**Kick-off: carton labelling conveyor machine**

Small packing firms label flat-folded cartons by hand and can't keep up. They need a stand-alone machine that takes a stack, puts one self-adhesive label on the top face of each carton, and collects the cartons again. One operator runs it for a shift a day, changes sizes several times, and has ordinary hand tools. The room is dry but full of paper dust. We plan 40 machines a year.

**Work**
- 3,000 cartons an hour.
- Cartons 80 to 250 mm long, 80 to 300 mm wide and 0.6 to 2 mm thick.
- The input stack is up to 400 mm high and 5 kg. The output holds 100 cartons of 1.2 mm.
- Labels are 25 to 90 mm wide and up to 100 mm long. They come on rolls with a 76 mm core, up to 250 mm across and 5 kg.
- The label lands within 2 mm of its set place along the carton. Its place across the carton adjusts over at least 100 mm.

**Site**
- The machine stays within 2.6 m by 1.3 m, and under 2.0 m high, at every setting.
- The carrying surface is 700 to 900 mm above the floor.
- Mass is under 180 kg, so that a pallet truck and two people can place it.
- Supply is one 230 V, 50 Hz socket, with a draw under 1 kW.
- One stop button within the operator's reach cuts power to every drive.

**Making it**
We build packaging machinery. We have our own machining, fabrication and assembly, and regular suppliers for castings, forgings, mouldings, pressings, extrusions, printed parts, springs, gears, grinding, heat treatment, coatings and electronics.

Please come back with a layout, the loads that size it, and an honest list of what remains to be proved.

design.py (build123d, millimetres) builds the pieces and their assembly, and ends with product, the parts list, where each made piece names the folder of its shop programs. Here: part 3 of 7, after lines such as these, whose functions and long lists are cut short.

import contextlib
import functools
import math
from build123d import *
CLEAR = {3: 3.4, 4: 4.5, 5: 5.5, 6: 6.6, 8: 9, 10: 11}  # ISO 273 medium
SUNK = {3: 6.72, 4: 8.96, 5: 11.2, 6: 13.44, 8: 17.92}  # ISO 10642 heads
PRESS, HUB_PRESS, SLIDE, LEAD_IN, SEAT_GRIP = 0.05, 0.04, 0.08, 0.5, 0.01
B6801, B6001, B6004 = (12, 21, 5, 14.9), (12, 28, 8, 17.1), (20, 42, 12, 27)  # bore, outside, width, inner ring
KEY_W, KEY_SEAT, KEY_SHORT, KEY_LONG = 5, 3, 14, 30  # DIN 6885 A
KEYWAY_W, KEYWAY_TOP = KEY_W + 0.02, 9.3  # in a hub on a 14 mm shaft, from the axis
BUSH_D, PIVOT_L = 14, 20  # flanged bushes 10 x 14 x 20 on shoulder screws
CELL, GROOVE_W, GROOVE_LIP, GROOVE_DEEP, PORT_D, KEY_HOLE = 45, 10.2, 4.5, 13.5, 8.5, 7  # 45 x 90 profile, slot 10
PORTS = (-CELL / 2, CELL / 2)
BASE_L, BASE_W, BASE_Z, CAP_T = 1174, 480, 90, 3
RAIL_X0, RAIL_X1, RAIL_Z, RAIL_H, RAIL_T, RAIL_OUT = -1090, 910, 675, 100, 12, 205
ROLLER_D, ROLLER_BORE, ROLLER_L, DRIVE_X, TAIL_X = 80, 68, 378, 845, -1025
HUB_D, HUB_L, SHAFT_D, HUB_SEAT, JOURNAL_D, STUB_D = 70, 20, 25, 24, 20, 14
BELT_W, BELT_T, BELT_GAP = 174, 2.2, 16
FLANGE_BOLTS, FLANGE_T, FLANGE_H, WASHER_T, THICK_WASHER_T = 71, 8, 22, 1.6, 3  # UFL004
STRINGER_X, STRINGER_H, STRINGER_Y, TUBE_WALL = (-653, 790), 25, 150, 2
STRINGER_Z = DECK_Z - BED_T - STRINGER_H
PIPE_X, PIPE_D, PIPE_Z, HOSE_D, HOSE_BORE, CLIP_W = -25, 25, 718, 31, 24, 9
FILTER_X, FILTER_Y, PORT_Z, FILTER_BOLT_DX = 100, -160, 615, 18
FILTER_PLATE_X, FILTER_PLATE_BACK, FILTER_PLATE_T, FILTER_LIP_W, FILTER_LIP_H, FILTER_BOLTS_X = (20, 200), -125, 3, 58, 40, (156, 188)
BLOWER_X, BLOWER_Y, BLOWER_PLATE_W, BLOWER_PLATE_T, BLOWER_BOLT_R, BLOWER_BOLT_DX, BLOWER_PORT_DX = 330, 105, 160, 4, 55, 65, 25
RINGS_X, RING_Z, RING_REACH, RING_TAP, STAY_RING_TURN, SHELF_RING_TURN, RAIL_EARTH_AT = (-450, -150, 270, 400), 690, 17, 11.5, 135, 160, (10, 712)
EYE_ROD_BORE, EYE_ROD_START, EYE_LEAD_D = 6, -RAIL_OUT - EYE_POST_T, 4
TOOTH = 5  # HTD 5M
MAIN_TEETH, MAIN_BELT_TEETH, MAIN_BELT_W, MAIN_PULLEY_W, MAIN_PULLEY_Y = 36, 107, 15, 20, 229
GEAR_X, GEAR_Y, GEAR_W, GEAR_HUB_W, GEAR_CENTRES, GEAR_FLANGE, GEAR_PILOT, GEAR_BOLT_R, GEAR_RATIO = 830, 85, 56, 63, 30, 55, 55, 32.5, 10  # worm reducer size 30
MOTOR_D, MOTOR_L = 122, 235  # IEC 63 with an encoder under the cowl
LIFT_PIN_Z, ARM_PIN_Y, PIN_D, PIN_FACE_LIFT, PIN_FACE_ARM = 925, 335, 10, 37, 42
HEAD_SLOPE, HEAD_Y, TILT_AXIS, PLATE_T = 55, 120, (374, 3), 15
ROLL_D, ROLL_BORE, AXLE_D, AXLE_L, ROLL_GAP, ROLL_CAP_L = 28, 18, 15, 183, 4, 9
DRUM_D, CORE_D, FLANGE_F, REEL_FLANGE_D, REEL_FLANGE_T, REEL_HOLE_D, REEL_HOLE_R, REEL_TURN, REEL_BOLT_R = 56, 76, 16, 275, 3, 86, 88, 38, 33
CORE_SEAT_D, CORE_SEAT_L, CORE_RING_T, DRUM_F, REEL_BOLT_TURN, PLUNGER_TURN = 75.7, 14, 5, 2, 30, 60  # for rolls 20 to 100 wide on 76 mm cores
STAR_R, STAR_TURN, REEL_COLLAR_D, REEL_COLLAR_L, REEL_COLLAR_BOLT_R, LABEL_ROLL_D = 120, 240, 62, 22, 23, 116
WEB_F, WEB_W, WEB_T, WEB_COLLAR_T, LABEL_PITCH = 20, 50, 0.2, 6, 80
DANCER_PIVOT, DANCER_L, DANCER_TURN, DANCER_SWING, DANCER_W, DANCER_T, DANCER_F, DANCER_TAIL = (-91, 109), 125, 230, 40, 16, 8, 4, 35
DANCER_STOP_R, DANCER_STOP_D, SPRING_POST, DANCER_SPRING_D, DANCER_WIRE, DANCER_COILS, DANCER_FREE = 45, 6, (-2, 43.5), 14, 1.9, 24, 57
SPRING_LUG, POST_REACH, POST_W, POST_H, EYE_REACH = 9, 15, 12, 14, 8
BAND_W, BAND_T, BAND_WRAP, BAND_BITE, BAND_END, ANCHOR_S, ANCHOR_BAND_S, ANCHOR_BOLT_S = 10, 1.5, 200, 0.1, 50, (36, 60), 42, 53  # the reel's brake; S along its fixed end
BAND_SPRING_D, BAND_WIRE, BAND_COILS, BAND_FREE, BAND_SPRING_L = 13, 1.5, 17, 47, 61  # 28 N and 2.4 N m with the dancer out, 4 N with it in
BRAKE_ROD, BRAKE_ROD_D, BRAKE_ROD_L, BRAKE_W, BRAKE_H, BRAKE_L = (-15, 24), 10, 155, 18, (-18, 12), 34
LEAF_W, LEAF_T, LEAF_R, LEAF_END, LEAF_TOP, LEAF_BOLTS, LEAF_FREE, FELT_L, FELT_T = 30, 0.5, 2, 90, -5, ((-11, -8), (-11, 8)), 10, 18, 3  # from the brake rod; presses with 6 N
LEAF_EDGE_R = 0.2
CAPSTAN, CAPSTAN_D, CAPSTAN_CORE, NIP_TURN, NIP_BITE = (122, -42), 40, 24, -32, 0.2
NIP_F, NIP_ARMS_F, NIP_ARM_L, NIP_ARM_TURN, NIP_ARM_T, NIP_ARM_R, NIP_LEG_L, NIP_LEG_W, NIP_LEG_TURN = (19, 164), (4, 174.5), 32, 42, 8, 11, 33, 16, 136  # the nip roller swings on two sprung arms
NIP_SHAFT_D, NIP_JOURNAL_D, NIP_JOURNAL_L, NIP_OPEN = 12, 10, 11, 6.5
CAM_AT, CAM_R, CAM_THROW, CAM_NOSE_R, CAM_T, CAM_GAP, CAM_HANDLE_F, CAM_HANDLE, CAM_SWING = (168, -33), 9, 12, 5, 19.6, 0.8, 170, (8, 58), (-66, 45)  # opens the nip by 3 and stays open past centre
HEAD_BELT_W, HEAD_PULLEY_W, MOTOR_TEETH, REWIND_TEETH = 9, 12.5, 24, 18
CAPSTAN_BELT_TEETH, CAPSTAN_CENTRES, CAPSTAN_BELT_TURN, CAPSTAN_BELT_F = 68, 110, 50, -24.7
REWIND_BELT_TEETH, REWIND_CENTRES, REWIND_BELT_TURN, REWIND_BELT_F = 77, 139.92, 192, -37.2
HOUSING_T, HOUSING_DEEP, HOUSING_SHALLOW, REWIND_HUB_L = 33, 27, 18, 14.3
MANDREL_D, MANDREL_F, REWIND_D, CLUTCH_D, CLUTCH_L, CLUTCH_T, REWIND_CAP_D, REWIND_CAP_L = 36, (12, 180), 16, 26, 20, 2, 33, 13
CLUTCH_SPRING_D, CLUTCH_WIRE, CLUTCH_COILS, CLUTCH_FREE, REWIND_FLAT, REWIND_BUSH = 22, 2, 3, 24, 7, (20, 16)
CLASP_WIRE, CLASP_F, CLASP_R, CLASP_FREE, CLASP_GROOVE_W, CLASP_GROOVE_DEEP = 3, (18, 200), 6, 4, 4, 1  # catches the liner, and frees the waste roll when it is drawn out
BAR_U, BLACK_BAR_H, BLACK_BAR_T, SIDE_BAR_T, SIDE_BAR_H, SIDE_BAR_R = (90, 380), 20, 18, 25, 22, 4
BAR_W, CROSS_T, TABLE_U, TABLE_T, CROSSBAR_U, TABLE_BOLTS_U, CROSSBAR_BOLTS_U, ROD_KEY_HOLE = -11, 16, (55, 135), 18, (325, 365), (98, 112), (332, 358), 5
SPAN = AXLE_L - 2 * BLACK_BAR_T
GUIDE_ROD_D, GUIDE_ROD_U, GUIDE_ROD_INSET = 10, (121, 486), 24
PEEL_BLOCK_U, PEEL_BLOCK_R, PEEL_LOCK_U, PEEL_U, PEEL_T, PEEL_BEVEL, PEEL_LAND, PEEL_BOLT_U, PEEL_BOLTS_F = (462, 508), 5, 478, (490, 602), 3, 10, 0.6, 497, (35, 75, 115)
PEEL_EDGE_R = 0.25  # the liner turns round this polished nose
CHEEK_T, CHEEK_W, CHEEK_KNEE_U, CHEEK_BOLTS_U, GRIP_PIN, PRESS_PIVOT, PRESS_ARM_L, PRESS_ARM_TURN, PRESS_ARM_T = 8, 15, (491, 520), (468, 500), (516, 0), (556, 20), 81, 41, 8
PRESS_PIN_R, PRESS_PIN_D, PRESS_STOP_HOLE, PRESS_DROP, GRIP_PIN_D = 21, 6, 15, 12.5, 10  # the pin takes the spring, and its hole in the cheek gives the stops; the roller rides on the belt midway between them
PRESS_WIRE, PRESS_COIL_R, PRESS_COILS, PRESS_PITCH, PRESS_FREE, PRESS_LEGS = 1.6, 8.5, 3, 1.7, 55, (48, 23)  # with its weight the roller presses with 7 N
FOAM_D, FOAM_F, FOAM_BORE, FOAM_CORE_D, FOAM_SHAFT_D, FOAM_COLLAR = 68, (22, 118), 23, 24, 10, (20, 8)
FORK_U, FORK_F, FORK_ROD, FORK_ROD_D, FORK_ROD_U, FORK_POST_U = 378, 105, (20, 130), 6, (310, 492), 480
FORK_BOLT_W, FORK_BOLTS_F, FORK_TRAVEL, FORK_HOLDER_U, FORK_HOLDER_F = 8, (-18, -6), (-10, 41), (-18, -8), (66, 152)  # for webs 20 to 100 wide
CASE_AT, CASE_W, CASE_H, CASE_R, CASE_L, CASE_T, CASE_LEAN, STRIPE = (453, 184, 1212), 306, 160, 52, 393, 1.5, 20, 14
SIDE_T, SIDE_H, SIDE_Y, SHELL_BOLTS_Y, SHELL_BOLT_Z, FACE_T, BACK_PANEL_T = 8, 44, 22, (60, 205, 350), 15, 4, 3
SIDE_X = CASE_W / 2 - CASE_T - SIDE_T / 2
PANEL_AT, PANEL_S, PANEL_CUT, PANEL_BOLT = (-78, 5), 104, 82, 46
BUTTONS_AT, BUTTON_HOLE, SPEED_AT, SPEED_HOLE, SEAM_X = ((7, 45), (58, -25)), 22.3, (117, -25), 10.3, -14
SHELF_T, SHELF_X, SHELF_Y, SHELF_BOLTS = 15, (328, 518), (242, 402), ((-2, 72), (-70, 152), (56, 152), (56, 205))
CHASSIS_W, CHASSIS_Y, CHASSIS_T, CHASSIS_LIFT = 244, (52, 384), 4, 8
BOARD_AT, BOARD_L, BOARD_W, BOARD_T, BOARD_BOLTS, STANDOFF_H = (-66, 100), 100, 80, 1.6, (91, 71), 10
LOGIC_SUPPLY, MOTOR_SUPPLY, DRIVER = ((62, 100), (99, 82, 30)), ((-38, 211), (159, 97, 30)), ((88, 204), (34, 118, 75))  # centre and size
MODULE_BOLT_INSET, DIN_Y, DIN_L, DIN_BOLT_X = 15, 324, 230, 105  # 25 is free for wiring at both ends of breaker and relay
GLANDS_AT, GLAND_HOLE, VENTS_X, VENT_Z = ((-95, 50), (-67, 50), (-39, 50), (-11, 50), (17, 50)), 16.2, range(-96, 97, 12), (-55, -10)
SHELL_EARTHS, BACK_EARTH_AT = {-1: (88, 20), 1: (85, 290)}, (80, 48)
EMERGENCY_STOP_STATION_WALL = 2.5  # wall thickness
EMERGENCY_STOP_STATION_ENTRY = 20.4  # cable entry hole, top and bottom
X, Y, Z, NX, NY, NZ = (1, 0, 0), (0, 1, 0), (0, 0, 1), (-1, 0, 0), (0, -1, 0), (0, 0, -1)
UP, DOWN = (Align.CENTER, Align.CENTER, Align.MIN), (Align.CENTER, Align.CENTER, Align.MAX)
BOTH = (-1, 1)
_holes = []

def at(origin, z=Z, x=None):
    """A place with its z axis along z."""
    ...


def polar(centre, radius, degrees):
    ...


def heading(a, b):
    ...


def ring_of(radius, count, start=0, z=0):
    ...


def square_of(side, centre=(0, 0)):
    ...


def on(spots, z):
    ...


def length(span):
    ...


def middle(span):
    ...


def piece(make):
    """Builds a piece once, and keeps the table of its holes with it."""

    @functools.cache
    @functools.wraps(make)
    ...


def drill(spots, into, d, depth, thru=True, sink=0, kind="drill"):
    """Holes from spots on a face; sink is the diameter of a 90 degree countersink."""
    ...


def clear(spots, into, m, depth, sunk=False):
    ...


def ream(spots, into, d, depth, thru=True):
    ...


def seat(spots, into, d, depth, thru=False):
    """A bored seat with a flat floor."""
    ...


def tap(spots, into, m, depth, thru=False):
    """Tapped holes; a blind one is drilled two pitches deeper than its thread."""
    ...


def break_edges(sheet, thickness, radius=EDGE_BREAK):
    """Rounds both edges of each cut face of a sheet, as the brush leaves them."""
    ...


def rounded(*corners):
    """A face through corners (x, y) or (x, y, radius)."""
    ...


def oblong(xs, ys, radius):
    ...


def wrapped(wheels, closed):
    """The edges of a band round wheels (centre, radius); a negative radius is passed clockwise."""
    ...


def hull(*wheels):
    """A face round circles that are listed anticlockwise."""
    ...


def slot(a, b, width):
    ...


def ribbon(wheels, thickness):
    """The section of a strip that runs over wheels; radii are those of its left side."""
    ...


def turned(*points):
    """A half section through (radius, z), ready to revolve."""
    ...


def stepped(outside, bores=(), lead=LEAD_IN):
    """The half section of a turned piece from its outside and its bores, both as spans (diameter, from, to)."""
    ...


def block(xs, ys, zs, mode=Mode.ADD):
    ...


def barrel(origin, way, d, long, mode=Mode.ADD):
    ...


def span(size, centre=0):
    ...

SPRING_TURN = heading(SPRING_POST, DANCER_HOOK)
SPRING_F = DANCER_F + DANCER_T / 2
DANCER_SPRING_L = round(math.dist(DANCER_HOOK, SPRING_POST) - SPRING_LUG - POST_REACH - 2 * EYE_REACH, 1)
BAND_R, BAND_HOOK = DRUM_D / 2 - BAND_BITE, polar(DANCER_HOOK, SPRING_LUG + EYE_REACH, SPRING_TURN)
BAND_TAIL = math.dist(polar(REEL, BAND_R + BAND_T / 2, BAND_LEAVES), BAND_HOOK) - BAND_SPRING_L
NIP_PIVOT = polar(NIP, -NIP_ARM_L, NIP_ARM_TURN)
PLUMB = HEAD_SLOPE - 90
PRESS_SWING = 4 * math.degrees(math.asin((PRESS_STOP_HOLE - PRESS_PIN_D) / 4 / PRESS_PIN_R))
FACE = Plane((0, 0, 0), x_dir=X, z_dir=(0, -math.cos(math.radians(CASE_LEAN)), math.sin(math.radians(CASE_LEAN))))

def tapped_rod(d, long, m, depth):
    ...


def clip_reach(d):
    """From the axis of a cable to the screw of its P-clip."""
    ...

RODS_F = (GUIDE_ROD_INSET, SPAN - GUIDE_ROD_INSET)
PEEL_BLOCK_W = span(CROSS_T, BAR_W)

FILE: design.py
@piece
def make_peel_block():
    (u0, u1), (low, top) = PEEL_BLOCK_U, PEEL_BLOCK_W
    with BuildPart() as holder:
        block(PEEL_BLOCK_U, PEEL_BLOCK_W, (0, SPAN))
        fillet(holder.edges().filter_by(Axis.Z).group_by(Axis.Y)[0].sort_by(Axis.X)[-1], PEEL_BLOCK_R)  # the liner slides round this edge
        drill([(u0, BAR_W, f) for f in RODS_F], X, GUIDE_ROD_D + 0.1, GUIDE_ROD_U[1] - u0 + 1, False)
        tap([(PEEL_LOCK_U, BAR_W, 0)], Z, 5, GUIDE_ROD_INSET, True)
        tap([(PEEL_LOCK_U, BAR_W, SPAN)], NZ, 5, GUIDE_ROD_INSET, True)
        tap([(u, BAR_W, SPAN) for u in CHEEK_BOLTS_U], NZ, 5, 14)
        tap([(PEEL_BOLT_U, top, f) for f in PEEL_BOLTS_F], NY, 3, 8)
        clear([(FORK_POST_U, low, FORK_ROD[1] - BLACK_BAR_T)], Y, 4, CROSS_T, sunk=True)
    return holder.part


PEEL_RUN = (PEEL_T - PEEL_LAND) / math.tan(math.radians(PEEL_BEVEL))


@piece
def make_peel_plate():
    """x down the arm, y across it; the bevel is underneath."""
    u0, u1 = PEEL_U
    with BuildPart() as plate:
        extrude(Plane.XZ * rounded((u0, 0), (u1 - PEEL_RUN, 0), (u1, PEEL_T - PEEL_LAND, PEEL_EDGE_R), (u1, PEEL_T, PEEL_EDGE_R), (u0, PEEL_T)), SPAN - 2, dir=NY)
        clear([(PEEL_BOLT_U, 1 - f, PEEL_T) for f in PEEL_BOLTS_F], NZ, 3, PEEL_T, sunk=True)
    return plate.part


@piece
def make_peel_cheek():
    t, stop = CHEEK_T, polar(PRESS_PIVOT, PRESS_PIN_R, PRESS_ARM_TURN + PRESS_SWING / 2 - PRESS_DROP)
    with BuildPart() as cheek:
        extrude(hull(*[((u, BAR_W), CHEEK_W / 2) for u in CHEEK_KNEE_U], (PRESS_PIVOT, 14), (GRIP_PIN, 11)), t, dir=Z)
        extrude(slot(*[(u, BAR_W) for u in CHEEK_BOLTS_U], CHEEK_W), t, dir=Z)
        extrude(hull((PRESS_PIVOT, 14), (stop, 12)), t, dir=Z)
        clear([(u, BAR_W, t) for u in CHEEK_BOLTS_U], NZ, 5, t)
        clear([(PEEL_LOCK_U, BAR_W, t)], NZ, 5, t)  # the rod's set screw goes in through this
        drill(on([stop], t), NZ, PRESS_STOP_HOLE, t)
        ream(on([GRIP_PIN], t), NZ, GRIP_PIN_D, t)
        tap(on([PRESS_PIVOT], t), NZ, 8, t, True)
    return cheek.part


@piece
def make_pressure_arm():
    with BuildPart() as arm:
        extrude(hull(((0, 0), 13), ((PRESS_ARM_L, 0), 8)), PRESS_ARM_T, dir=Z)
        ream([(0, 0, PRESS_ARM_T)], NZ, BUSH_D, PRESS_ARM_T)
        ream([(PRESS_PIN_R, 0, PRESS_ARM_T)], NZ, PRESS_PIN_D, PRESS_ARM_T)
        clear([(PRESS_ARM_L, 0, PRESS_ARM_T)], NZ, 5, PRESS_ARM_T, sunk=True)
    return arm.part


def leg_heading(pin, d, side):
    """The way along a leg of the pressure spring that lies on a pin, ahead of the coil (-1) or behind it (1)."""
    reach = PRESS_COIL_R + (PRESS_WIRE + d) / 2
    return (heading(PRESS_PIVOT, pin) + side * math.degrees(math.acos(reach / math.dist(PRESS_PIVOT, pin))) + 90) % 360


PRESS_PIN = polar(PRESS_PIVOT, PRESS_PIN_R, PRESS_ARM_TURN)
PRESS_IN, PRESS_OUT = leg_heading(GRIP_PIN, GRIP_PIN_D, 1), leg_heading(PRESS_PIN, PRESS_PIN_D, -1)
PRESS_WOUND = 360 * PRESS_COILS + PRESS_OUT - PRESS_IN
PRESS_RISE = PRESS_PITCH * PRESS_WOUND / 360
PRESS_TIPS = [(*polar(polar((0, 0), PRESS_COIL_R, way - 90), side * long, way), z) for way, side, long, z in zip((PRESS_IN, PRESS_OUT), BOTH, PRESS_LEGS, (0, PRESS_RISE))]


@piece
def make_pressure_spring():
    """A torsion spring round the arm's bush."""
    with BuildPart() as spring:
        barrel((0, 0, -PRESS_WIRE / 2), Z, 2 * PRESS_COIL_R + PRESS_WIRE, PRESS_RISE + PRESS_WIRE)
        barrel((0, 0, -PRESS_WIRE / 2), Z, 2 * PRESS_COIL_R - PRESS_WIRE, PRESS_RISE + PRESS_WIRE, Mode.SUBTRACT)
        for tip, way, long in zip(PRESS_TIPS, (PRESS_IN, PRESS_OUT + 180), PRESS_LEGS):
            with Locations(at(tip, (*polar((0, 0), 1, way), 0), Z)):
                Cylinder(PRESS_WIRE / 2 - 0.01, long, align=UP)
    return spring.part


CHEEK_F = BLACK_BAR_T + SPAN + CHEEK_T
PRESS_ARM_F = CHEEK_F + 0.3
FOAM_CORE_F = (FOAM_F[0] - 1, FOAM_F[1] + 1)


@piece
def make_pressure_shaft():
    with BuildPart() as shaft:
        tapped_rod(FOAM_SHAFT_D, PRESS_ARM_F - FOAM_CORE_F[0] + FOAM_COLLAR[1] + 1, 5, 14)
    return shaft.part


@piece
def make_pressure_core():
    with BuildPart() as core:
        revolve(stepped([(FOAM_CORE_D, *FOAM_CORE_F)], [(FOAM_SHAFT_D + 0.2, *FOAM_CORE_F)]), Axis.Z)
    return core.part


@piece
def make_pressure_foam():
    with BuildPart() as foam:
        barrel((0, 0, FOAM_F[0]), Z, FOAM_D, length(FOAM_F))
        barrel((0, 0, FOAM_F[0]), Z, FOAM_BORE, length(FOAM_F), Mode.SUBTRACT)
    return foam.part


@piece
def make_fork_rod():
    with BuildPart() as rod:
        Cylinder(FORK_ROD_D / 2, length(FORK_ROD_U), align=UP)
    return rod.part


FORK_BLOCK_TOP = FORK_ROD[0] + 9


@piece
def make_fork_post():
    with BuildPart() as post:
        block(span(16), (PEEL_BLOCK_W[1], FORK_BLOCK_TOP), span(16))
        drill([(8, FORK_ROD[0], 0)], NX, FORK_ROD_D + 0.1, 16)
        tap([(0, PEEL_BLOCK_W[1], 0)], Y, 4, FORK_ROD[0] - PEEL_BLOCK_W[1], True)
        tap([(0, FORK_BLOCK_TOP, 0)], NY, 4, FORK_BLOCK_TOP - FORK_ROD[0], True)
    return post.part


def fork_slot():
    """The slot in which the gap sensor is set across the web."""
    ends = (FORK_F + FORK_BOLTS_F[0] + FORK_TRAVEL[0] + 0.25, FORK_F + FORK_BOLTS_F[1] + FORK_TRAVEL[1] - 0.25)
    return Plane.YZ.offset(FORK_HOLDER_U[1]) * slot(*[(FORK_BOLT_W, f) for f in ends], CLEAR[4])


@piece
def make_fork_holder():
    with BuildPart() as holder:
        block(FORK_HOLDER_U, (2, FORK_BLOCK_TOP), FORK_HOLDER_F)
        extrude(fork_slot(), length(FORK_HOLDER_U), dir=NX, mode=Mode.SUBTRACT)
        drill([(FORK_HOLDER_U[1], *FORK_ROD)], NX, FORK_ROD_D + 0.1, length(FORK_HOLDER_U))
        tap([(middle(FORK_HOLDER_U), FORK_BLOCK_TOP, FORK_ROD[1])], NY, 4, FORK_BLOCK_TOP - FORK_ROD[0], True)
    return holder.part


ROLL_F = (ROLL_GAP, AXLE_L - ROLL_GAP)
NIP_AXLE_F = (NIP_ARMS_F[0] + NIP_ARM_T, NIP_ARMS_F[1])


def sleeve_section(ends):
    """A tube with a 6801 seat in each end."""
    floors, seat_d = (ends[0] + B6801[2], ends[1] - B6801[2]), B6801[1] - SEAT_GRIP
    return stepped([(ROLL_D, *ends)], [(seat_d, ends[0], floors[0]), (ROLL_BORE, *floors), (seat_d, floors[1], ends[1])])


def roller_axle(ends, sleeve_ends):
    shoulders = (sleeve_ends[0] + B6801[2] + 0.05, sleeve_ends[1] - B6801[2] - 0.05)
    revolve(stepped([(B6801[0], ends[0], shoulders[0]), (AXLE_D, *shoulders), (B6801[0], shoulders[1], ends[1])]), Axis.Z)
    tap([(0, 0, ends[0])], Z, 6, 17)
    tap([(0, 0, ends[1])], NZ, 6, 17)


@piece
def make_roller_sleeve():
    with BuildPart() as sleeve:
        revolve(sleeve_section(ROLL_F), Axis.Z)
    return sleeve.part


@piece
def make_roller_axle():
    with BuildPart() as axle:
        roller_axle((0, AXLE_L), ROLL_F)
    return axle.part


@piece
def make_nip_sleeve():
    with BuildPart() as sleeve:
        revolve(sleeve_section(NIP_F), Axis.Z)
    return sleeve.part


@piece
def make_nip_axle():
    with BuildPart() as axle:
        roller_axle(NIP_AXLE_F, NIP_F)
    return axle.part


@piece
def make_nip_shaft():
    """Ties the two arms together, so that one spring presses the roller evenly."""
    journal, ends = NIP_JOURNAL_D - 0.04, (0.2, AXLE_L - 0.2)
    with BuildPart() as shaft:
        revolve(stepped([(journal, -NIP_JOURNAL_L, ends[0]), (NIP_SHAFT_D, *ends), (journal, ends[1], AXLE_L + NIP_JOURNAL_L)]), Axis.Z)
    return shaft.part


NIP_EYE, NIP_SET_WAY = polar((0, 0), NIP_ARM_L, NIP_ARM_TURN), (*polar((0, 0), 1, NIP_ARM_TURN + 180), 0)


def nip_arm_holes(outer, inward):
    ream([(0, 0, NIP_ARM_T)], NZ, NIP_SHAFT_D + 0.03, NIP_ARM_T)
    clear([(*NIP_EYE, outer)], inward, 6, NIP_ARM_T, sunk=True)
    tap([(*polar((0, 0), -NIP_ARM_R, NIP_ARM_TURN), NIP_ARM_T / 2)], tuple(-Vector(NIP_SET_WAY)), 4, NIP_ARM_R - NIP_SHAFT_D / 2 + 1, True)


@piece
def make_nip_spring_arm():
    """From the nip shaft; the second leg takes the spring."""
    leg = Rot(0, 0, NIP_LEG_TURN)
    with BuildPart() as arm:
        extrude(slot((0, 0), NIP_EYE, 2 * NIP_ARM_R), NIP_ARM_T, dir=Z)
        extrude(leg * oblong((0, NIP_LEG_L + 7), span(NIP_LEG_W), 2), NIP_ARM_T, dir=Z)
        nip_arm_holes(0, Z)
        tap([tuple((leg * Pos(NIP_LEG_L, NIP_LEG_W / 2, NIP_ARM_T / 2)).position)], (*polar((0, 0), 1, NIP_LEG_TURN - 90), 0), 4, 8)
    return arm.part


@piece
def make_nip_cam_arm():
    """From the nip shaft; the cam bears on its flat top."""
    u, nose_w = CAM_AT[0] - NIP_PIVOT[0], polar(CAM_AT, CAM_THROW, PLUMB)[1] - NIP_PIVOT[1]
    r, w = 5, nose_w - CAM_NOSE_R - CAM_GAP - 5
    with BuildPart() as arm:
        extrude(hull(((0, 0), NIP_ARM_R), ((u + CAM_THROW, w), r), ((NIP_EYE[0] - 4, w), r)), NIP_ARM_T, dir=Z)
        nip_arm_holes(NIP_ARM_T, NZ)
    return arm.part


def cam_outline():
    return hull(((0, 0), CAM_R), ((CAM_THROW, 0), CAM_NOSE_R))


CAM_F = AXLE_L - (PIVOT_L + CAM_T) / 2


@piece
def make_nip_cam():
    """x along its handle, which hangs plumb while the nip is shut."""
    tip = CAM_THROW + CAM_NOSE_R
    with BuildPart() as cam:
        extrude(cam_outline(), CAM_T, dir=Z)
        ream([(0, 0, CAM_T)], NZ, PIN_D + 0.05, CAM_T)
        ream([(tip, 0, CAM_HANDLE_F - CAM_F)], NX, 6, tip - CAM_HANDLE[0], False)
    return cam.part


@piece
def make_roller_cap():
    """z from the axle's end."""
    skirt = 1 - ROLL_GAP
    with BuildPart() as cap:
        revolve(stepped([(ROLL_D - 1, skirt, skirt + ROLL_CAP_L)]), Axis.Z)
        seat([(0, 0, skirt)], Z, B6801[0] + 0.2, -skirt)
        clear([(0, 0, skirt + ROLL_CAP_L)], NZ, 6, ROLL_CAP_L, sunk=True)
    return cap.part


@piece
def make_web_collar():
    with BuildPart() as collar:
        revolve(stepped([(ROLL_D + 6, 0, WEB_COLLAR_T)], [(ROLL_D - 0.08, 0, WEB_COLLAR_T)]), Axis.Z)
    return collar.part


CORE_F = (FLANGE_F + REEL_FLANGE_T, FLANGE_F + REEL_FLANGE_T + CORE_SEAT_L)
STAR_F = WEB_F + WEB_W + 0.5

@piece
def make_reel_hub():
    """Brake drum and a short seat for the core; the outer flange carries the core's other end."""
    wall = (CORE_D - ROLL_D) / 2 + 2
    with BuildPart() as hub:
        revolve(stepped([(DRUM_D, DRUM_F, CORE_F[0]), (CORE_SEAT_D, *CORE_F)], [(ROLL_D + 0.1, DRUM_F, CORE_F[1])]), Axis.Z)
        tap(ring_of(REEL_BOLT_R, 3, REEL_BOLT_TURN, CORE_F[0]), Z, 4, 9)
        tap([(CORE_D / 2, 0, middle(CORE_F))], NX, 6, wall, True)
        for spot, way in zip(ring_of(CORE_D / 2, 3, PLUNGER_TURN, middle(CORE_F)), ring_of(-1, 3, PLUNGER_TURN)):  # for the plungers that grip the core
            tap([spot], way, 10, wall, True)
    return hub.part


@piece
def make_core_ring():
    with BuildPart() as ring:
        Cylinder(CORE_SEAT_D / 2, CORE_RING_T, align=UP)
        drill([(0, 0, 0)], Z, ROLL_D + 0.6, CORE_RING_T)
        clear(ring_of(REEL_COLLAR_BOLT_R, 3, 60), Z, 3, CORE_RING_T, sunk=True)
    return ring.part


@piece
def make_reel_flange():
    with BuildPart() as flange:
        Cylinder(REEL_FLANGE_D / 2, REEL_FLANGE_T, align=UP)
        drill([(0, 0, 0)], Z, DRUM_D + 0.4, REEL_FLANGE_T)
        drill(ring_of(REEL_HOLE_R, 4), Z, REEL_HOLE_D, REEL_FLANGE_T)
        clear(ring_of(REEL_BOLT_R, 3, REEL_BOLT_TURN), Z, 4, REEL_FLANGE_T)
    return flange.part


@piece
def make_outer_flange():
    wheels = [wheel for k in range(3) for wheel in ((polar((0, 0), STAR_R - 38, 120 * k), 38), (polar((0, 0), 78, 120 * k + 60), -30))]
    with BuildPart() as flange:
        extrude(Face(Wire(wrapped(wheels, True))), REEL_FLANGE_T, dir=Z)
        drill([(0, 0, 0)], Z, ROLL_D + 0.6, REEL_FLANGE_T)
        drill(ring_of(STAR_R - 32, 3), Z, 26, REEL_FLANGE_T)
        clear(ring_of(REEL_COLLAR_BOLT_R, 3, 60), Z, 3, REEL_FLANGE_T)
    return flange.part


@piece
def make_reel_collar():
    with BuildPart() as collar:
        revolve(stepped([(REEL_COLLAR_D, 0, REEL_COLLAR_L)], [(ROLL_D + 0.2, 0, REEL_COLLAR_L)], lead=1.5), Axis.Z)
        tap(ring_of(REEL_COLLAR_BOLT_R, 3, 60), Z, 3, 10)
        tap([(REEL_COLLAR_D / 2, 0, REEL_COLLAR_L / 2)], NX, 6, (REEL_COLLAR_D - ROLL_D) / 2 + 2, True)
    return collar.part


@piece
def make_dancer_lever():
    """x toward the roller; the lug on its tail takes its own spring at one end and the brake band's at the other."""
    lug = Pos(-DANCER_TAIL, 0) * Rot(0, 0, SPRING_TURN - DANCER_TURN)
    with BuildPart() as lever:
        extrude(slot((-DANCER_TAIL, 0), (DANCER_L, 0), DANCER_W), DANCER_T, dir=Z)
        extrude(lug * oblong(span(2 * SPRING_LUG), span(POST_W), 1), DANCER_T, dir=Z)
        barrel((0, 0, 0), Z, 26, DANCER_T)
        tap([(0, 0, 0)], Z, 8, DANCER_T, True)
        clear([(DANCER_L, 0, 0)], Z, 6, DANCER_T, sunk=True)
        tap([tuple((lug * Pos(-SPRING_LUG, 0, DANCER_T / 2)).position)], (*polar((0, 0), 1, SPRING_TURN - DANCER_TURN), 0), 4, 2 * SPRING_LUG, True)
    return lever.part


BAND_EYELET, BAND_EYELET_D, BAND_TIP = 0.7, 3, 5


@piece
def make_brake_band():
    """From the reel's axis: the fixed end runs along +y, and the drum drags the band toward its sprung end."""
    r, out = BAND_R + BAND_T / 2, -BAND_WRAP - 90
    tail = lambda s, radius: polar(polar((0, 0), radius, -BAND_WRAP), s, out)
    wheels = [((r, BAND_END), -BAND_T / 2), ((0, 0), -BAND_R - BAND_T), (tail(BAND_TAIL + BAND_TIP, r), -BAND_T / 2)]
    with BuildPart() as band:
        extrude(Plane.XY.offset(-BAND_W / 2) * ribbon(wheels, BAND_T), BAND_W, dir=Z)
        clear([(BAND_R, ANCHOR_BAND_S, 0)], X, 4, BAND_T)
        with Locations(at((*tail(BAND_TAIL - BAND_EYELET, r), 0), (*polar((0, 0), 1, -BAND_WRAP), 0), Z)):
            Cylinder(BAND_EYELET_D / 2, 2 * BAND_T, mode=Mode.SUBTRACT)
    return band.part


@piece
def make_band_anchor():
    with BuildPart() as anchor:
        block((-POST_W, 0), ANCHOR_S, (0, POST_H))
        tap([(0, ANCHOR_BAND_S, SPRING_F)], NX, 4, POST_W, True)
        tap([(-POST_W / 2, ANCHOR_BOLT_S, 0)], Z, 5, POST_H, True)
    return anchor.part


@piece
def make_spring_post():
    with BuildPart() as post:
        block((-POST_W / 2, POST_REACH), span(POST_W), (0, POST_H))
        clear([(0, 0, POST_H)], NZ, 5, POST_H)
        tap([(POST_REACH, 0, SPRING_F)], NX, 4, 8)
    return post.part


def coil(outer, wire, long):
    with BuildPart() as spring:
        Cylinder(outer / 2, long, align=UP)
        Cylinder(outer / 2 - wire, long, align=UP, mode=Mode.SUBTRACT)
    return spring.part


CLUTCH_F = MANDREL_F[1] - CLUTCH_L
REWIND_END = MANDREL_F[1]
CLUTCH_SPRING_L = REWIND_END - CLUTCH_F - 2 * CLUTCH_T


@piece
def make_dancer_spring():
    return coil(DANCER_SPRING_D, DANCER_WIRE, DANCER_SPRING_L)


@piece
def make_band_spring():
    return coil(BAND_SPRING_D, BAND_WIRE, BAND_SPRING_L)


@piece
def make_clutch_spring():
    return coil(CLUTCH_SPRING_D, CLUTCH_WIRE, CLUTCH_SPRING_L)


@piece
def make_brake_rod():
    with BuildPart() as rod:
        tapped_rod(BRAKE_ROD_D, BRAKE_ROD_L, 5, 12)
    return rod.part


LEAF_LOW = FELT_T - BRAKE_ROD[1]


@piece
def make_web_brake():
    """Carries the leaf; it is turned on its rod to set the drag."""
    with BuildPart() as brake:
        block(span(BRAKE_W), BRAKE_H, span(BRAKE_L))
        drill([(0, 0, BRAKE_L / 2)], NZ, BRAKE_ROD_D + 0.1, BRAKE_L)
        tap([(0, BRAKE_H[1], 0)], NY, 5, BRAKE_H[1], True)
        tap([(BRAKE_W / 2, w, f) for w, f in LEAF_BOLTS], NX, 3, 9)
    return brake.part


@piece
def make_brake_leaf():
    """Presses its felt, and the web under it, on the table."""
    back, t = BRAKE_W / 2, LEAF_T
    section = rounded((back, LEAF_TOP), (back, LEAF_LOW, LEAF_R + t), (LEAF_END, LEAF_LOW), (LEAF_END, LEAF_LOW + t), (back + t, LEAF_LOW + t, LEAF_R), (back + t, LEAF_TOP))
    with BuildPart() as leaf:
        extrude(Plane.XY.offset(-LEAF_W / 2) * section, LEAF_W, dir=Z)
        break_edges(leaf, t, LEAF_EDGE_R)
        clear([(back, w, f) for w, f in LEAF_BOLTS], X, 3, t)
    return leaf.part


@piece
def make_web_felt():
    with BuildPart() as felt:
        Box(FELT_L, LEAF_W, FELT_T, align=UP)
    return felt.part


@piece
def make_capstan_shaft():
    back, front = CAPSTAN_BELT_F - HEAD_PULLEY_W / 2, AXLE_L - 0.2
    with BuildPart() as shaft:
        revolve(stepped([(B6001[0], back, 0), (16, 0, 3), (CAPSTAN_CORE, 3, front - 3), (16, front - 3, front), (B6001[0], front, AXLE_L + B6001[2])]), Axis.Z)
    return shaft.part


@piece
def make_capstan_rubber():
    with BuildPart() as rubber:
        barrel((0, 0, BLACK_BAR_T), Z, CAPSTAN_D, SPAN)
        barrel((0, 0, BLACK_BAR_T), Z, CAPSTAN_CORE + 0.1, SPAN, Mode.SUBTRACT)
    return rubber.part


REWIND_SEAT_F = HOUSING_SHALLOW - PLATE_T - HOUSING_T
REWIND_BACK = REWIND_BELT_F - REWIND_HUB_L / 2


@piece
def make_rewind_shaft():
    with BuildPart() as shaft:
        revolve(stepped([(B6001[0], REWIND_BACK, 0), (REWIND_D, 0, REWIND_END)]), Axis.Z)
        tap([(0, 0, REWIND_END)], NZ, 6, 17)
        block((REWIND_FLAT, REWIND_D), span(REWIND_D), (CLUTCH_F, REWIND_END), Mode.SUBTRACT)  # drives the clutch plate
    return shaft.part


REWIND_BUSHES_F = (MANDREL_F[0], CLUTCH_F - REWIND_BUSH[1])
CLASP_FLOOR = MANDREL_D / 2 - CLASP_GROOVE_DEEP
CLASP_X = CLASP_FLOOR + CLASP_WIRE / 2 - 0.1


@piece
def make_rewind_mandrel():
    (rear, front), seat_d, long = REWIND_BUSHES_F, REWIND_BUSH[0] - 2 * SEAT_GRIP, REWIND_BUSH[1]
    with BuildPart() as mandrel:
        revolve(stepped([(MANDREL_D, *MANDREL_F)], [(seat_d, rear, rear + long), (REWIND_D + 1, rear + long, front), (seat_d, front, CLUTCH_F), (CLUTCH_D + 0.5, CLUTCH_F, MANDREL_F[1])]), Axis.Z)
        for side in BOTH:  # grooves for the clasp
            block(span(2, side * (CLASP_FLOOR + 1)), span(CLASP_GROOVE_W), MANDREL_F, Mode.SUBTRACT)
    return mandrel.part


@piece
def make_rewind_clasp():
    with BuildLine() as path:
        FilletPolyline(*[(x, 0, f) for x, f in ((CLASP_X, CLASP_F[0]), (CLASP_X, CLASP_F[1]), (-CLASP_X, CLASP_F[1]), (-CLASP_X, CLASP_F[0]))], radius=CLASP_R)
    with BuildSketch(Plane((CLASP_X, 0, CLASP_F[0]))) as wire:
        Circle(CLASP_WIRE / 2)
    with BuildPart() as clasp:
        sweep(wire.sketch, path.line)
    return clasp.part


@piece
def make_rewind_cap():
    with BuildPart() as cap:
        revolve(stepped([(CLUTCH_D - 1, 0, 3), (REWIND_CAP_D, 3, REWIND_CAP_L)]), Axis.Z)
        clear([(0, 0, REWIND_CAP_L)], NZ, 6, REWIND_CAP_L, sunk=True)
    return cap.part


@piece
def make_clutch_washer():
    with BuildPart() as washer:
        Cylinder(CLUTCH_D / 2, CLUTCH_T, align=UP)
        drill([(0, 0, CLUTCH_T)], NZ, REWIND_D + 0.4, CLUTCH_T)
    return washer.part


@piece
def make_clutch_plate():
    """Turns with the shaft, between the spring and the cork."""
    with BuildSketch() as bore:
        Circle(REWIND_D / 2 + 0.15)
        split(bisect_by=Plane.YZ.offset(REWIND_FLAT + 0.15), keep=Keep.BOTTOM)
    with BuildPart() as plate:
        Cylinder(CLUTCH_D / 2, CLUTCH_T, align=UP)
        extrude(bore.sketch, CLUTCH_T, dir=Z, mode=Mode.SUBTRACT)
    return plate.part


# ================================================================ controller
def case_section(inset):
    return Plane.XZ * oblong(span(CASE_W - 2 * inset), span(CASE_H - 2 * inset), CASE_R - inset)


def shell(half, way):
    """Half of the case; its front edge follows the leaning face."""
    extrude(Pos(0, CASE_L, 0) * case_section(0), CASE_L + CASE_H, dir=NY)
    extrude(Pos(0, CASE_L, 0) * case_section(CASE_T), CASE_L + CASE_H, dir=NY, mode=Mode.SUBTRACT)
    split(bisect_by=Plane((0, 0, way * STRIPE / 2), z_dir=(0, 0, way)), keep=Keep.TOP)
    split(bisect_by=FACE, keep=Keep.BOTTOM)
    break_edges(half, CASE_T)
    for side in BOTH:
        clear([(side * CASE_W / 2, y, way * SHELL_BOLT_Z) for y in SHELL_BOLTS_Y], (-side, 0, 0), 4, CASE_T)
    drill([(*SHELL_EARTHS[way], way * CASE_H / 2)], (0, 0, -way), 4, CASE_T)  # for a clinched earth stud


@piece
def make_top_shell():
    with BuildPart() as top:
        shell(top, 1)
    return top.part


@piece
def make_bottom_shell():
    with BuildPart() as bottom:
        shell(bottom, -1)
        clear([(x, y, -CASE_H / 2) for x, y in SHELF_BOLTS], Z, 6, CASE_T)
    return bottom.part


SIDE_END = CASE_L - BACK_PANEL_T - 1


@piece
def make_case_bar():
    with BuildPart() as bar:
        block(span(SIDE_T), (SIDE_Y, SIDE_END), span(SIDE_H))
        tap([(SIDE_T / 2, y, way * SHELL_BOLT_Z) for y in SHELL_BOLTS_Y for way in BOTH], NX, 4, SIDE_T, True)
        tap([(0, SIDE_Y, 0)], Y, 4, 12)
        tap([(0, SIDE_END, way * SHELL_BOLT_Z) for way in BOTH], NY, 4, 12)
    return bar.part


def on_face(spots, out=0):
    return [tuple(FACE.from_local_coords((x, v, out))) for x, v in spots]


PANEL_SPOTS = square_of(2 * PANEL_BOLT, PANEL_AT)
FACE_SCREW_Y = 6


@piece
def make_case_face():
    inward = tuple(-FACE.z_dir)
    with BuildPart() as face:
        extrude(Pos(0, CASE_H, 0) * case_section(CASE_T + 0.4), 2 * CASE_H, dir=NY)
        split(bisect_by=FACE.offset(-FACE_T), keep=Keep.TOP)
        for side in BOTH:  # bosses that seat on the side bars
            block(span(13, side * (CASE_W / 2 - CASE_T - 6.9)), (-SIDE_H, SIDE_Y), span(SIDE_H))
        split(bisect_by=FACE, keep=Keep.BOTTOM)
        clear([(side * SIDE_X, SIDE_Y, 0) for side in BOTH], NY, 4, SIDE_Y + 5)
        drill([(side * SIDE_X, FACE_SCREW_Y, 0) for side in BOTH], NY, 8.4, SIDE_Y)
        extrude(FACE * oblong(span(PANEL_CUT, PANEL_AT[0]), span(PANEL_CUT, PANEL_AT[1]), 2), FACE_T, dir=inward, mode=Mode.SUBTRACT)
        extrude(FACE * oblong(span(1.2, SEAM_X), (-74, 74), 0.5), 0.6, dir=inward, mode=Mode.SUBTRACT)
        clear(on_face(PANEL_SPOTS), inward, 3, FACE_T)
        drill(on_face(BUTTONS_AT), inward, BUTTON_HOLE, FACE_T)  # IEC 60947-5-1, 22 mm
        drill(on_face([SPEED_AT]), inward, SPEED_HOLE, FACE_T)
    return face.part


@piece
def make_case_back():
    t, inset = BACK_PANEL_T, CASE_T + 0.4
    with BuildPart() as back:
        extrude(oblong(span(CASE_W - 2 * inset), span(CASE_H - 2 * inset), CASE_R - inset), t, dir=Z)
        extrude([slot((x, VENT_Z[0]), (x, VENT_Z[1]), 4) for x in VENTS_X], t, dir=Z, mode=Mode.SUBTRACT)
        drill(on(GLANDS_AT, t), NZ, GLAND_HOLE, t)
        drill(on([BACK_EARTH_AT], t), NZ, 4, t)  # for a clinched earth stud
        for side in BOTH:  # open to the edge, where the side bars lie
            extrude([slot((side * SIDE_X, way * SHELL_BOLT_Z), (side * CASE_W / 2, way * SHELL_BOLT_Z), CLEAR[4]) for way in BOTH], t, dir=Z, mode=Mode.SUBTRACT)
    return back.part


def module_bolts(module):
    """Two screws along the longer side of a supply or driver, from its centre."""
    _, (long, wide, _) = module
    return [(side * (long / 2 - MODULE_BOLT_INSET), 0) if long > wide else (0, side * (wide / 2 - MODULE_BOLT_INSET)) for side in BOTH]


BOARD_SPOTS = [(a * BOARD_BOLTS[0] / 2, b * BOARD_BOLTS[1] / 2) for a in BOTH for b in BOTH]
MODULE_SPOTS = [(module[0][0] + x, module[0][1] + y) for module in (LOGIC_SUPPLY, MOTOR_SUPPLY, DRIVER) for x, y in module_bolts(module)]
EARTH_AT = (105, 281)


@piece
def make_chassis():
    t = CHASSIS_T
    with BuildPart() as chassis:
        extrude(oblong(span(CHASSIS_W), CHASSIS_Y, 5), t, dir=Z)
        clear(on(SHELF_BOLTS, t), NZ, 6, t)
        clear(on(MODULE_SPOTS, t), NZ, 3, t)
        tap([(BOARD_AT[0] + x, BOARD_AT[1] + y, t) for x, y in BOARD_SPOTS], NZ, 3, t, True)
        tap(on([(-DIN_BOLT_X, DIN_Y), (DIN_BOLT_X, DIN_Y), EARTH_AT], t), NZ, 4, t, True)
    return chassis.part


@piece
def make_logic_board():
    with BuildPart() as board:
        Box(BOARD_L, BOARD_W, BOARD_T, align=UP)
        drill(on(BOARD_SPOTS, BOARD_T), NZ, 3.2, BOARD_T)
    return board.part


# ================================================================ bought parts
def stud(d, z0, z1, pitch=None):
    """A threaded shank on the z axis."""
    barrel((0, 0, z0), Z, d, z1 - z0)
    _holes.append(dict(at=(0, 0, z1), along=NZ, d=d, depth=z1 - z0, kind="stud", pitch=pitch))


def socket(z, across, deep):
    with BuildSketch() as hexagon:
        RegularPolygon(across / 2, 6, major_radius=False)
    extrude(Plane.XY.offset(z) * hexagon.sketch, deep, dir=NZ, mode=Mode.SUBTRACT)


def hexagon(z, across, high):
    with BuildSketch() as outline:
        RegularPolygon(across / 2, 6, major_radius=False)
    extrude(Plane.XY.offset(z) * outline.sketch, high, dir=Z)


@piece
def make_cap_screw(m, long):
    head, key = {3: (5.5, 2.5), 4: (7, 3), 5: (8.5, 4), 6: (10, 5), 8: (13, 6)}[m]
    with BuildPart() as screw:
        revolve(turned((0, -long), (m / 2, -long), (m / 2, 0), (head / 2, 0), (head / 2, 0.9 * m), (head / 2 - 0.1 * m, m), (0, m)), Axis.Z)
        socket(m, key, 0.55 * m)
    return screw.part


@piece
def make_button_screw(m, long):
    head, key = {3: (5.7, 2), 4: (7.6, 2.5), 5: (9.5, 3), 6: (10.5, 4), 8: (14, 5), 10: (17.5, 6)}[m]
    with BuildPart() as screw:
        revolve(turned((0, -long), (m / 2, -long), (m / 2, 0), (head / 2, 0), (head / 2, 0.08 * m), (0.45 * head, 0.22 * m), (0.38 * m, 0.55 * m), (0, 0.55 * m)), Axis.Z)
        socket(0.55 * m, key, 0.3 * m)
    return screw.part


@piece
def make_sunk_screw(m, long):
    with BuildPart() as screw:
        revolve(turned((0, -long), (m / 2, -long), (m / 2, (m - SUNK[m]) / 2), (SUNK[m] / 2, 0), (0, 0)), Axis.Z)
        socket(0, {3: 2, 4: 2.5, 5: 3, 6: 4, 8: 5}[m], 0.4 * m)
    return screw.part


@piece
def make_set_screw(m, long):
    with BuildPart() as screw:
        revolve(turned((0, -long), (0.38 * m, -long), (m / 2, 0.12 * m - long), (m / 2, 0), (0, 0)), Axis.Z)
        socket(0, m / 2, 0.45 * m)
    return screw.part


@piece
def make_ring(bore, outside, wide):
    """Washers, spacers, pins and the rings of bearings."""
    with BuildPart() as ring:
        Cylinder(outside / 2, wide, align=UP)
        if bore:
            Cylinder(bore / 2, wide, align=UP, mode=Mode.SUBTRACT)
    return ring.part


@piece
def make_nut(m, across, high, pitch=None):
    with BuildPart() as nut:
        hexagon(0, across, high)
        tap([(0, 0, high)], NZ, m, high, True)
        _holes[-1]["pitch"] = pitch
    return nut.part


@piece
def make_end_cap():
    with BuildPart() as cap:
        extrude(oblong(span(CELL), span(2 * CELL), 2), CAP_T, dir=Z)
        for port in PORTS:
            barrel((0, port, 0), NZ, PORT_D + 0.06, 5)
    return cap.part


@piece
def make_tube_plug(wide):
    with BuildPart() as plug:
        Box(wide, STRINGER_H, 2, align=UP)
        Box(wide - 2 * TUBE_WALL, STRINGER_H - 2 * TUBE_WALL, 10, align=DOWN)
    return plug.part


@piece
def make_rod_grommet():
    """Seats on z = 0, in the end of the sensor rod, and grips the lead."""
    with BuildPart() as grommet:
        revolve(stepped([(EYE_ROD_BORE + 0.1, -6, 0), (13, 0, 2)], [(EYE_LEAD_D, -6, 2)], lead=0.3), Axis.Z)
    return grommet.part


P_CLIP_T, P_CLIP_W = 1.2, 10


@piece
def make_p_clip(d):
    """Lies on z = 0; the cable runs along y, and the screw stands on +x."""
    t, reach = P_CLIP_T, clip_reach(d)
    with BuildSketch(Plane.XZ) as section:
        Rectangle(reach + 5, 2 * t, align=Align.MIN)
        with Locations((0, d / 2 + t)):
            Circle(d / 2 + t)
            Circle(d / 2, mode=Mode.SUBTRACT)
    with BuildPart() as clip:
        extrude(section.sketch, P_CLIP_W / 2, both=True)
        clear([(reach, 0, 0)], Z, 4, 2 * t)
    return clip.part


@piece
def make_flat_belt():
    with BuildPart() as belt:
        extrude(slot((TAIL_X, 0), (DRIVE_X, 0), ROLLER_D + 2 * BELT_T), BELT_W, dir=Z)
        extrude(slot((TAIL_X, 0), (DRIVE_X, 0), ROLLER_D), BELT_W, dir=Z, mode=Mode.SUBTRACT)
    return belt.part


@piece
def make_flange_housing():
    with BuildPart() as housing:
        extrude(hull(((-FLANGE_BOLTS / 2, 0), 9.5), ((0, 0), 27.5), ((FLANGE_BOLTS / 2, 0), 9.5), ((0, 0), 27.5)), FLANGE_T, dir=Z)
        revolve(stepped([(50, 0, 15)], lead=2), Axis.Z)
        drill([(0, 0, 15)], NZ, 30.1, 15)
        clear([(side * FLANGE_BOLTS / 2, 0, FLANGE_T) for side in BOTH], NZ, 8, FLANGE_T)
    return housing.part


@piece
def make_flange_insert():
    with BuildPart() as insert:
        revolve(stepped([(30, 1, FLANGE_H)], [(JOURNAL_D, 1, FLANGE_H)]), Axis.Z)
        tap([(0, 15, FLANGE_H - 3.5)], NY, 5, 7, True)
    return insert.part


def keyway(z0, z1):
    block((0, KEYWAY_TOP), span(KEYWAY_W), (z0, z1), Mode.SUBTRACT)


@piece
def make_key(long):
    """Lies in its seat on a shaft along z."""
    with BuildPart() as key:
        extrude(Plane.YZ.offset(STUB_D / 2 - KEY_SEAT) * slot((0, (KEY_W - long) / 2), (0, (long - KEY_W) / 2), KEY_W), KEY_W, dir=X)
    return key.part


def pitch_radius(teeth):
    return teeth * TOOTH / (2 * math.pi)


@piece
def make_pulley(teeth, bore, wide, flange, hub=0):
    """HTD 5M, centred on z = 0, with a groove on +x. The 36-tooth size is keyed, the others have a set screw in that groove."""
    tip = pitch_radius(teeth) - 0.57
    groove = [(tip, -1.75), (tip - 2.16, -1.2), (tip - 2.16, 1.2), (tip, 1.75)]
    outline = [polar((0, 0), r, 360 * k / teeth + math.degrees(s / r)) for k in range(teeth) for r, s in groove]
    with BuildPart() as pulley:
        extrude(Plane.XY.offset(-wide / 2) * Face(Wire.make_polygon(outline)), wide, dir=Z)
        for side in BOTH if flange else ():
            barrel((0, 0, side * wide / 2), (0, 0, -side), 2 * tip + 4, flange)
        if hub:
            Cylinder(8, hub)
        Cylinder(bore / 2, 2 * wide, mode=Mode.SUBTRACT)
        if teeth == MAIN_TEETH:
            keyway(-wide, wide)
        else:
            tap([(tip, 0, 0)], NX, 4, tip - bore / 2 + 1, True)
    return pulley.part


def belt_layout(n1, n2, centres, turn):
    """Slope and length of a run, and where the first tooth lies when pulley 1 has a groove at -turn."""
    slope = math.asin((pitch_radius(n1) - pitch_radius(n2)) / centres)
    return slope, centres * math.cos(slope), (math.pi / 2 - slope + math.radians(turn)) * pitch_radius(n1) % TOOTH


def far_groove(n1, n2, centres, turn):
    """The angle of a groove of pulley 2, in pulley 1's frame."""
    slope, run, first = belt_layout(n1, n2, centres, turn)
    return turn + math.degrees(math.pi / 2 - slope - (first - run) % TOOTH / pitch_radius(n2))


@piece
def make_toothed_belt(n1, n2, teeth, centres, wide, turn):
    """Round pulley 1 at the origin and pulley 2 on +x."""
    r1, r2 = pitch_radius(n1), pitch_radius(n2)
    slope, run, first = belt_layout(n1, n2, centres, turn)
    top, wrap = math.pi / 2 - slope, r2 * (math.pi - 2 * slope)

    def point(s, h):
        s %= teeth * TOOTH
        if s < run:
            return (r1 + h) * math.cos(top) + s * math.cos(slope), (r1 + h) * math.sin(top) - s * math.sin(slope)
        if s < run + wrap:
            return polar((centres, 0), r2 + h, math.degrees(top - (s - run) / r2))
        s -= run + wrap
        if s < run:
            return centres + (r2 + h) * math.cos(top) - s * math.cos(slope), -(r2 + h) * math.sin(top) - s * math.sin(slope)
        return polar((0, 0), r1 + h, math.degrees(-top - (s - run) / r1))

    inside = [point(first + k * TOOTH + s, h) for k in range(teeth) for s, h in ((-1.6, -0.57), (-1, -2.5), (1, -2.5), (1.6, -0.57))]
    with BuildPart() as belt:
        extrude(Plane.XY.offset(-wide / 2) * hull(((0, 0), r1 + 1.2), ((centres, 0), r2 + 1.2)), wide, dir=Z)
        extrude(Plane.XY.offset(-wide / 2) * Face(Wire.make_polygon(inside)), wide, dir=Z, mode=Mode.SUBTRACT)
    return belt.part


@piece
def make_reducer_housing():
    """Origin on the output, which lies along y; the worm stands upright at +x with its flange below."""
    side = GEAR_W / 2
    with BuildPart() as housing:
        extrude(Plane.XZ.offset(-side + 3) * oblong((-40, 57), (-40, 40), 8), GEAR_W - 6, dir=NY)
        barrel((0, -side, 0), Y, 78, GEAR_W)
        barrel((0, side, 0), Y, GEAR_PILOT, 2.5)
        barrel((GEAR_CENTRES, 0, -GEAR_FLANGE), Z, 46, GEAR_FLANGE)
        barrel((GEAR_CENTRES, 0, -GEAR_FLANGE), Z, 90, 8)
        barrel((0, -10.5, 0), Y, 47, 21, Mode.SUBTRACT)
        barrel((0, -GEAR_W, 0), Y, 25.1, 2 * GEAR_W, Mode.SUBTRACT)
        barrel((GEAR_CENTRES, 0, -GEAR_FLANGE), Z, 14.1, GEAR_FLANGE + 30, Mode.SUBTRACT)
        tap([(x, side, z) for x, z, _ in ring_of(GEAR_BOLT_R, 4, 45)], NY, 6, 12)
    return housing.part


@piece
def make_worm_wheel():
    with BuildPart() as wheel:
        Cylinder(22.5, 20)
        Cylinder(12.5, GEAR_HUB_W)
        Cylinder(STUB_D / 2, GEAR_HUB_W, mode=Mode.SUBTRACT)
        keyway(-GEAR_HUB_W, GEAR_HUB_W)
    return wheel.part


COWL_L, TERMINAL_S, TERMINAL_OUT, TERMINAL_Z = 95, 80, 102, -75


@piece
def make_motor_body():
    """The flange lies on z = 0, the terminal box faces -y."""
    with BuildSketch() as fins:
        Circle(MOTOR_D / 2 - 7)
        with PolarLocations(MOTOR_D / 2 - 6, 28):
            Rectangle(11.5, 3)
    with BuildPart() as motor:
        barrel((0, 0, 0), NZ, 90, 20)
        barrel((0, 0, -20), NZ, MOTOR_D - 5, 14)
        extrude(Plane.XY.offset(-34) * fins.sketch, MOTOR_L - COWL_L - 34, dir=NZ)
        extrude(Plane.XZ.offset(40) * oblong(span(TERMINAL_S), span(TERMINAL_S, TERMINAL_Z), 5), TERMINAL_OUT - 48, dir=NY)
        extrude(Plane.XZ.offset(TERMINAL_OUT - 8) * oblong(span(TERMINAL_S + 4), span(TERMINAL_S + 4, TERMINAL_Z), 6), 8, dir=NY)
        barrel((0, 0, 0), NZ, 14.1, MOTOR_L, Mode.SUBTRACT)
    return motor.part


@piece
def make_motor_cowl():
    with BuildPart() as cowl:
        barrel((0, 0, -MOTOR_L), Z, MOTOR_D, COWL_L)
        fillet(cowl.edges().group_by(Axis.Z)[0], 14)
        barrel((0, 0, 8 - MOTOR_L), Z, MOTOR_D - 16, COWL_L, Mode.SUBTRACT)
        for x, y, _ in ring_of(34, 12) + ring_of(16, 6):  # air inlets
            barrel((x, y, -MOTOR_L), Z, 10, 8, Mode.SUBTRACT)
    return cowl.part


@piece
def make_motor_rotor():
    with BuildPart() as rotor:
        barrel((0, 0, 14 - MOTOR_L), Z, 14, MOTOR_L + GEAR_FLANGE + 14)
        barrel((0, 0, 14 - MOTOR_L), Z, 90, 16)  # fan
        barrel((0, 0, COWL_L - 30 - MOTOR_L), Z, 40, 22)  # encoder
    return rotor.part


BLOWER_D, NIPPLE_L, FILTER_D, VALVE_L = 150, 18, 84, 70
BLOWER_PORT_Z, FILTER_PORT_Z = PORT_Z - RAIL_Z + BLOWER_PLATE_T, PORT_Z - RAIL_Z + FILTER_PLATE_T


@piece
def make_blower():
    """Hangs from z = 0; inlet and silenced outlet point to -y."""
    with BuildPart() as blower:
        barrel((0, 0, 0), NZ, BLOWER_D - 20, 34)
        revolve(stepped([(BLOWER_D, BLOWER_PORT_Z - 24, -34)], lead=8), Axis.Z)
        barrel((-BLOWER_PORT_DX, 0, BLOWER_PORT_Z), NY, PIPE_D, BLOWER_D / 2 + NIPPLE_L)
        barrel((BLOWER_PORT_DX, 0, BLOWER_PORT_Z), NY, 36, BLOWER_D / 2 + 10)
        barrel((0, 0, BLOWER_PORT_Z - 11), Z, BLOWER_D - 30, 22, Mode.SUBTRACT)
        for side in BOTH:
            barrel((side * BLOWER_PORT_DX, 0, BLOWER_PORT_Z), NY, PIPE_D - 4, BLOWER_D, Mode.SUBTRACT)
        tap(ring_of(BLOWER_BOLT_R, 4, 45), NZ, 5, 10)
    return blower.part


@piece
def make_filter_head():
    """Hangs from z = 0; the air passes along x."""
    low = FILTER_PORT_Z - 38
    with BuildPart() as head:
        revolve(turned((0, 0), (26, 0), (26, -26), (FILTER_D / 2 - 4, -36), (FILTER_D / 2, -46), (FILTER_D / 2, low + 5), (FILTER_D / 2 - 5, low), (0, low)), Axis.Z)
        barrel((-FILTER_D / 2 - 6, 0, FILTER_PORT_Z), X, 40, FILTER_D + 12)
        barrel((0, 0, FILTER_PORT_Z), NX, PIPE_D, FILTER_D / 2 + 6 + NIPPLE_L)
        barrel((-FILTER_D, 0, FILTER_PORT_Z), X, PIPE_D - 4, 2 * FILTER_D, Mode.SUBTRACT)
        barrel((0, 0, low), Z, 56, 46, Mode.SUBTRACT)
        tap([(side * FILTER_BOLT_DX, 0, 0) for side in BOTH], NZ, 5, 11)
    return head.part


@piece
def make_filter_bowl():
    top = FILTER_PORT_Z - 38
    with BuildPart() as bowl:
        revolve(turned((0, top - 55), (23, top - 55), (29, top - 49), (33.5, top - 5), (36, top - 5), (36, top), (31, top), (26, top - 47), (22, top - 52), (0, top - 52)), Axis.Z)
    return bowl.part


@piece
def make_vacuum_valve():
    start = FILTER_D / 2 + 6
    with BuildPart() as valve:
        for x, d, long in ((0, 38, 18), (18, 52, 34), (52, 38, 18), (VALVE_L, PIPE_D, NIPPLE_L)):
            barrel((start + x, 0, FILTER_PORT_Z), X, d, long)
        barrel((start + VALVE_L / 2, 0, FILTER_PORT_Z), Z, 26, 46)  # setting cap
        barrel((0, 0, FILTER_PORT_Z), X, PIPE_D - 4, 200, Mode.SUBTRACT)
    return valve.part


def hose(points, radius, outside, bore):
    with BuildLine() as path:
        FilletPolyline(*points, radius=radius)
    with BuildSketch(Plane(points[0], z_dir=Vector(points[1]) - Vector(points[0]))) as section:
        Circle(outside / 2)
        Circle(bore / 2, mode=Mode.SUBTRACT)
    with BuildPart() as tube:
        sweep(section.sketch, path.line)
    return tube.part


PIPE_END = RAIL_OUT + 3 + NIPPLE_L


@piece
def make_suction_pipe():
    return hose([(PIPE_X, 0, STRINGER_Z + TUBE_WALL), (PIPE_X, 0, PIPE_Z), (PIPE_X, PIPE_END, PIPE_Z)], 20, PIPE_D, PIPE_D - 4)


@piece
def make_suction_hose():
    turn = PIPE_END + 50
    return hose([(PIPE_X, PIPE_END - NIPPLE_L, PIPE_Z), (PIPE_X, turn, PIPE_Z), (PIPE_X, turn, PORT_Z), (PIPE_X, FILTER_Y, PORT_Z), (FILTER_X - FILTER_D / 2 - 7, FILTER_Y, PORT_Z)], 48, HOSE_D, HOSE_BORE)


@piece
def make_blower_hose():
    x = BLOWER_X - BLOWER_PORT_DX
    return hose([(FILTER_X + FILTER_D / 2 + 7 + VALVE_L, FILTER_Y, PORT_Z), (x, FILTER_Y, PORT_Z), (x, BLOWER_Y - BLOWER_D / 2 - 2, PORT_Z)], 55, HOSE_D, HOSE_BORE)


@piece
def make_hose_clip():
    r = HOSE_D / 2 - 0.2
    with BuildPart() as clip:
        Cylinder(r + 0.7, CLIP_W)
        block((r - 1, r + 8), span(14), span(CLIP_W + 2))
        barrel((r + 4, 0, 0), Y, 7, 14)
        Cylinder(r, 2 * CLIP_W, mode=Mode.SUBTRACT)
    return clip.part


@piece
def make_spring_eye():
    """The spring's hook passes through the flat end, EYE_REACH above the seat."""
    hole = EYE_REACH - 0.7
    with BuildPart() as eye:
        extrude(Plane.YZ.offset(-1.25) * hull(((0, hole), 5.1), ((0, 3), 3)), 2.5, dir=X)
        hexagon(0, 7, 3)
        barrel((-2, 0, hole), X, 3.5, 4, Mode.SUBTRACT)
        stud(4, -6, 0)
    return eye.part


@piece
def make_cable_ring():
    with BuildPart() as ring:
        barrel((-2, 0, RING_REACH), X, 28, 4)
        barrel((-2, 0, RING_REACH), X, 20, 4, Mode.SUBTRACT)
        barrel((0, 0, 0), Z, 9, 5)
        stud(5, -10, 0)
    return ring.part

PLUNGER_OUT, PLUNGER_BALL = 0.75, 6


@piece
def make_ball_plunger():
    with BuildPart() as plunger:
        stud(10, -19, 0)
        barrel((0, 0, 0), NZ, PLUNGER_BALL + 0.05, PLUNGER_BALL - PLUNGER_OUT, Mode.SUBTRACT)
        block(span(1.6), span(10), (-19, -17), Mode.SUBTRACT)
    return plunger.part


@piece
def make_plunger_ball():
    with BuildPart() as ball, Locations((0, 0, PLUNGER_OUT - PLUNGER_BALL / 2)):
        Sphere(PLUNGER_BALL / 2)
    return ball.part


LUG_T, LUG_REACH, LOCK_T = 0.8, 14, 1.2


@piece
def make_ring_lug():
    with BuildPart() as lug:
        extrude(hull(((0, 0), 4), ((8, 0), 2)), LUG_T, dir=Z)
        barrel((7, 0, 2), X, 4.2, LUG_REACH - 7)
        barrel((0, 0, 0), Z, 4.3, LUG_T, Mode.SUBTRACT)
    return lug.part


@piece
def make_grommet(bore):
    """Seats on z = 0, in a cable entry of the stop station."""
    neck, wall = EMERGENCY_STOP_STATION_ENTRY / 2, EMERGENCY_STOP_STATION_WALL
    with BuildPart() as grommet:
        top = [(8, 3), (bore / 2 + 2, 12), (bore / 2, 12)] if bore else [(12, 1), (0, 1)]
        revolve(turned((bore / 2, -wall - 2), (neck - 0.5, -wall - 2), (neck + 0.6, -wall), (neck, -wall), (neck, 0), (12.5, 0), (12.5, 0.6), *top), Axis.Z)
    return grommet.part
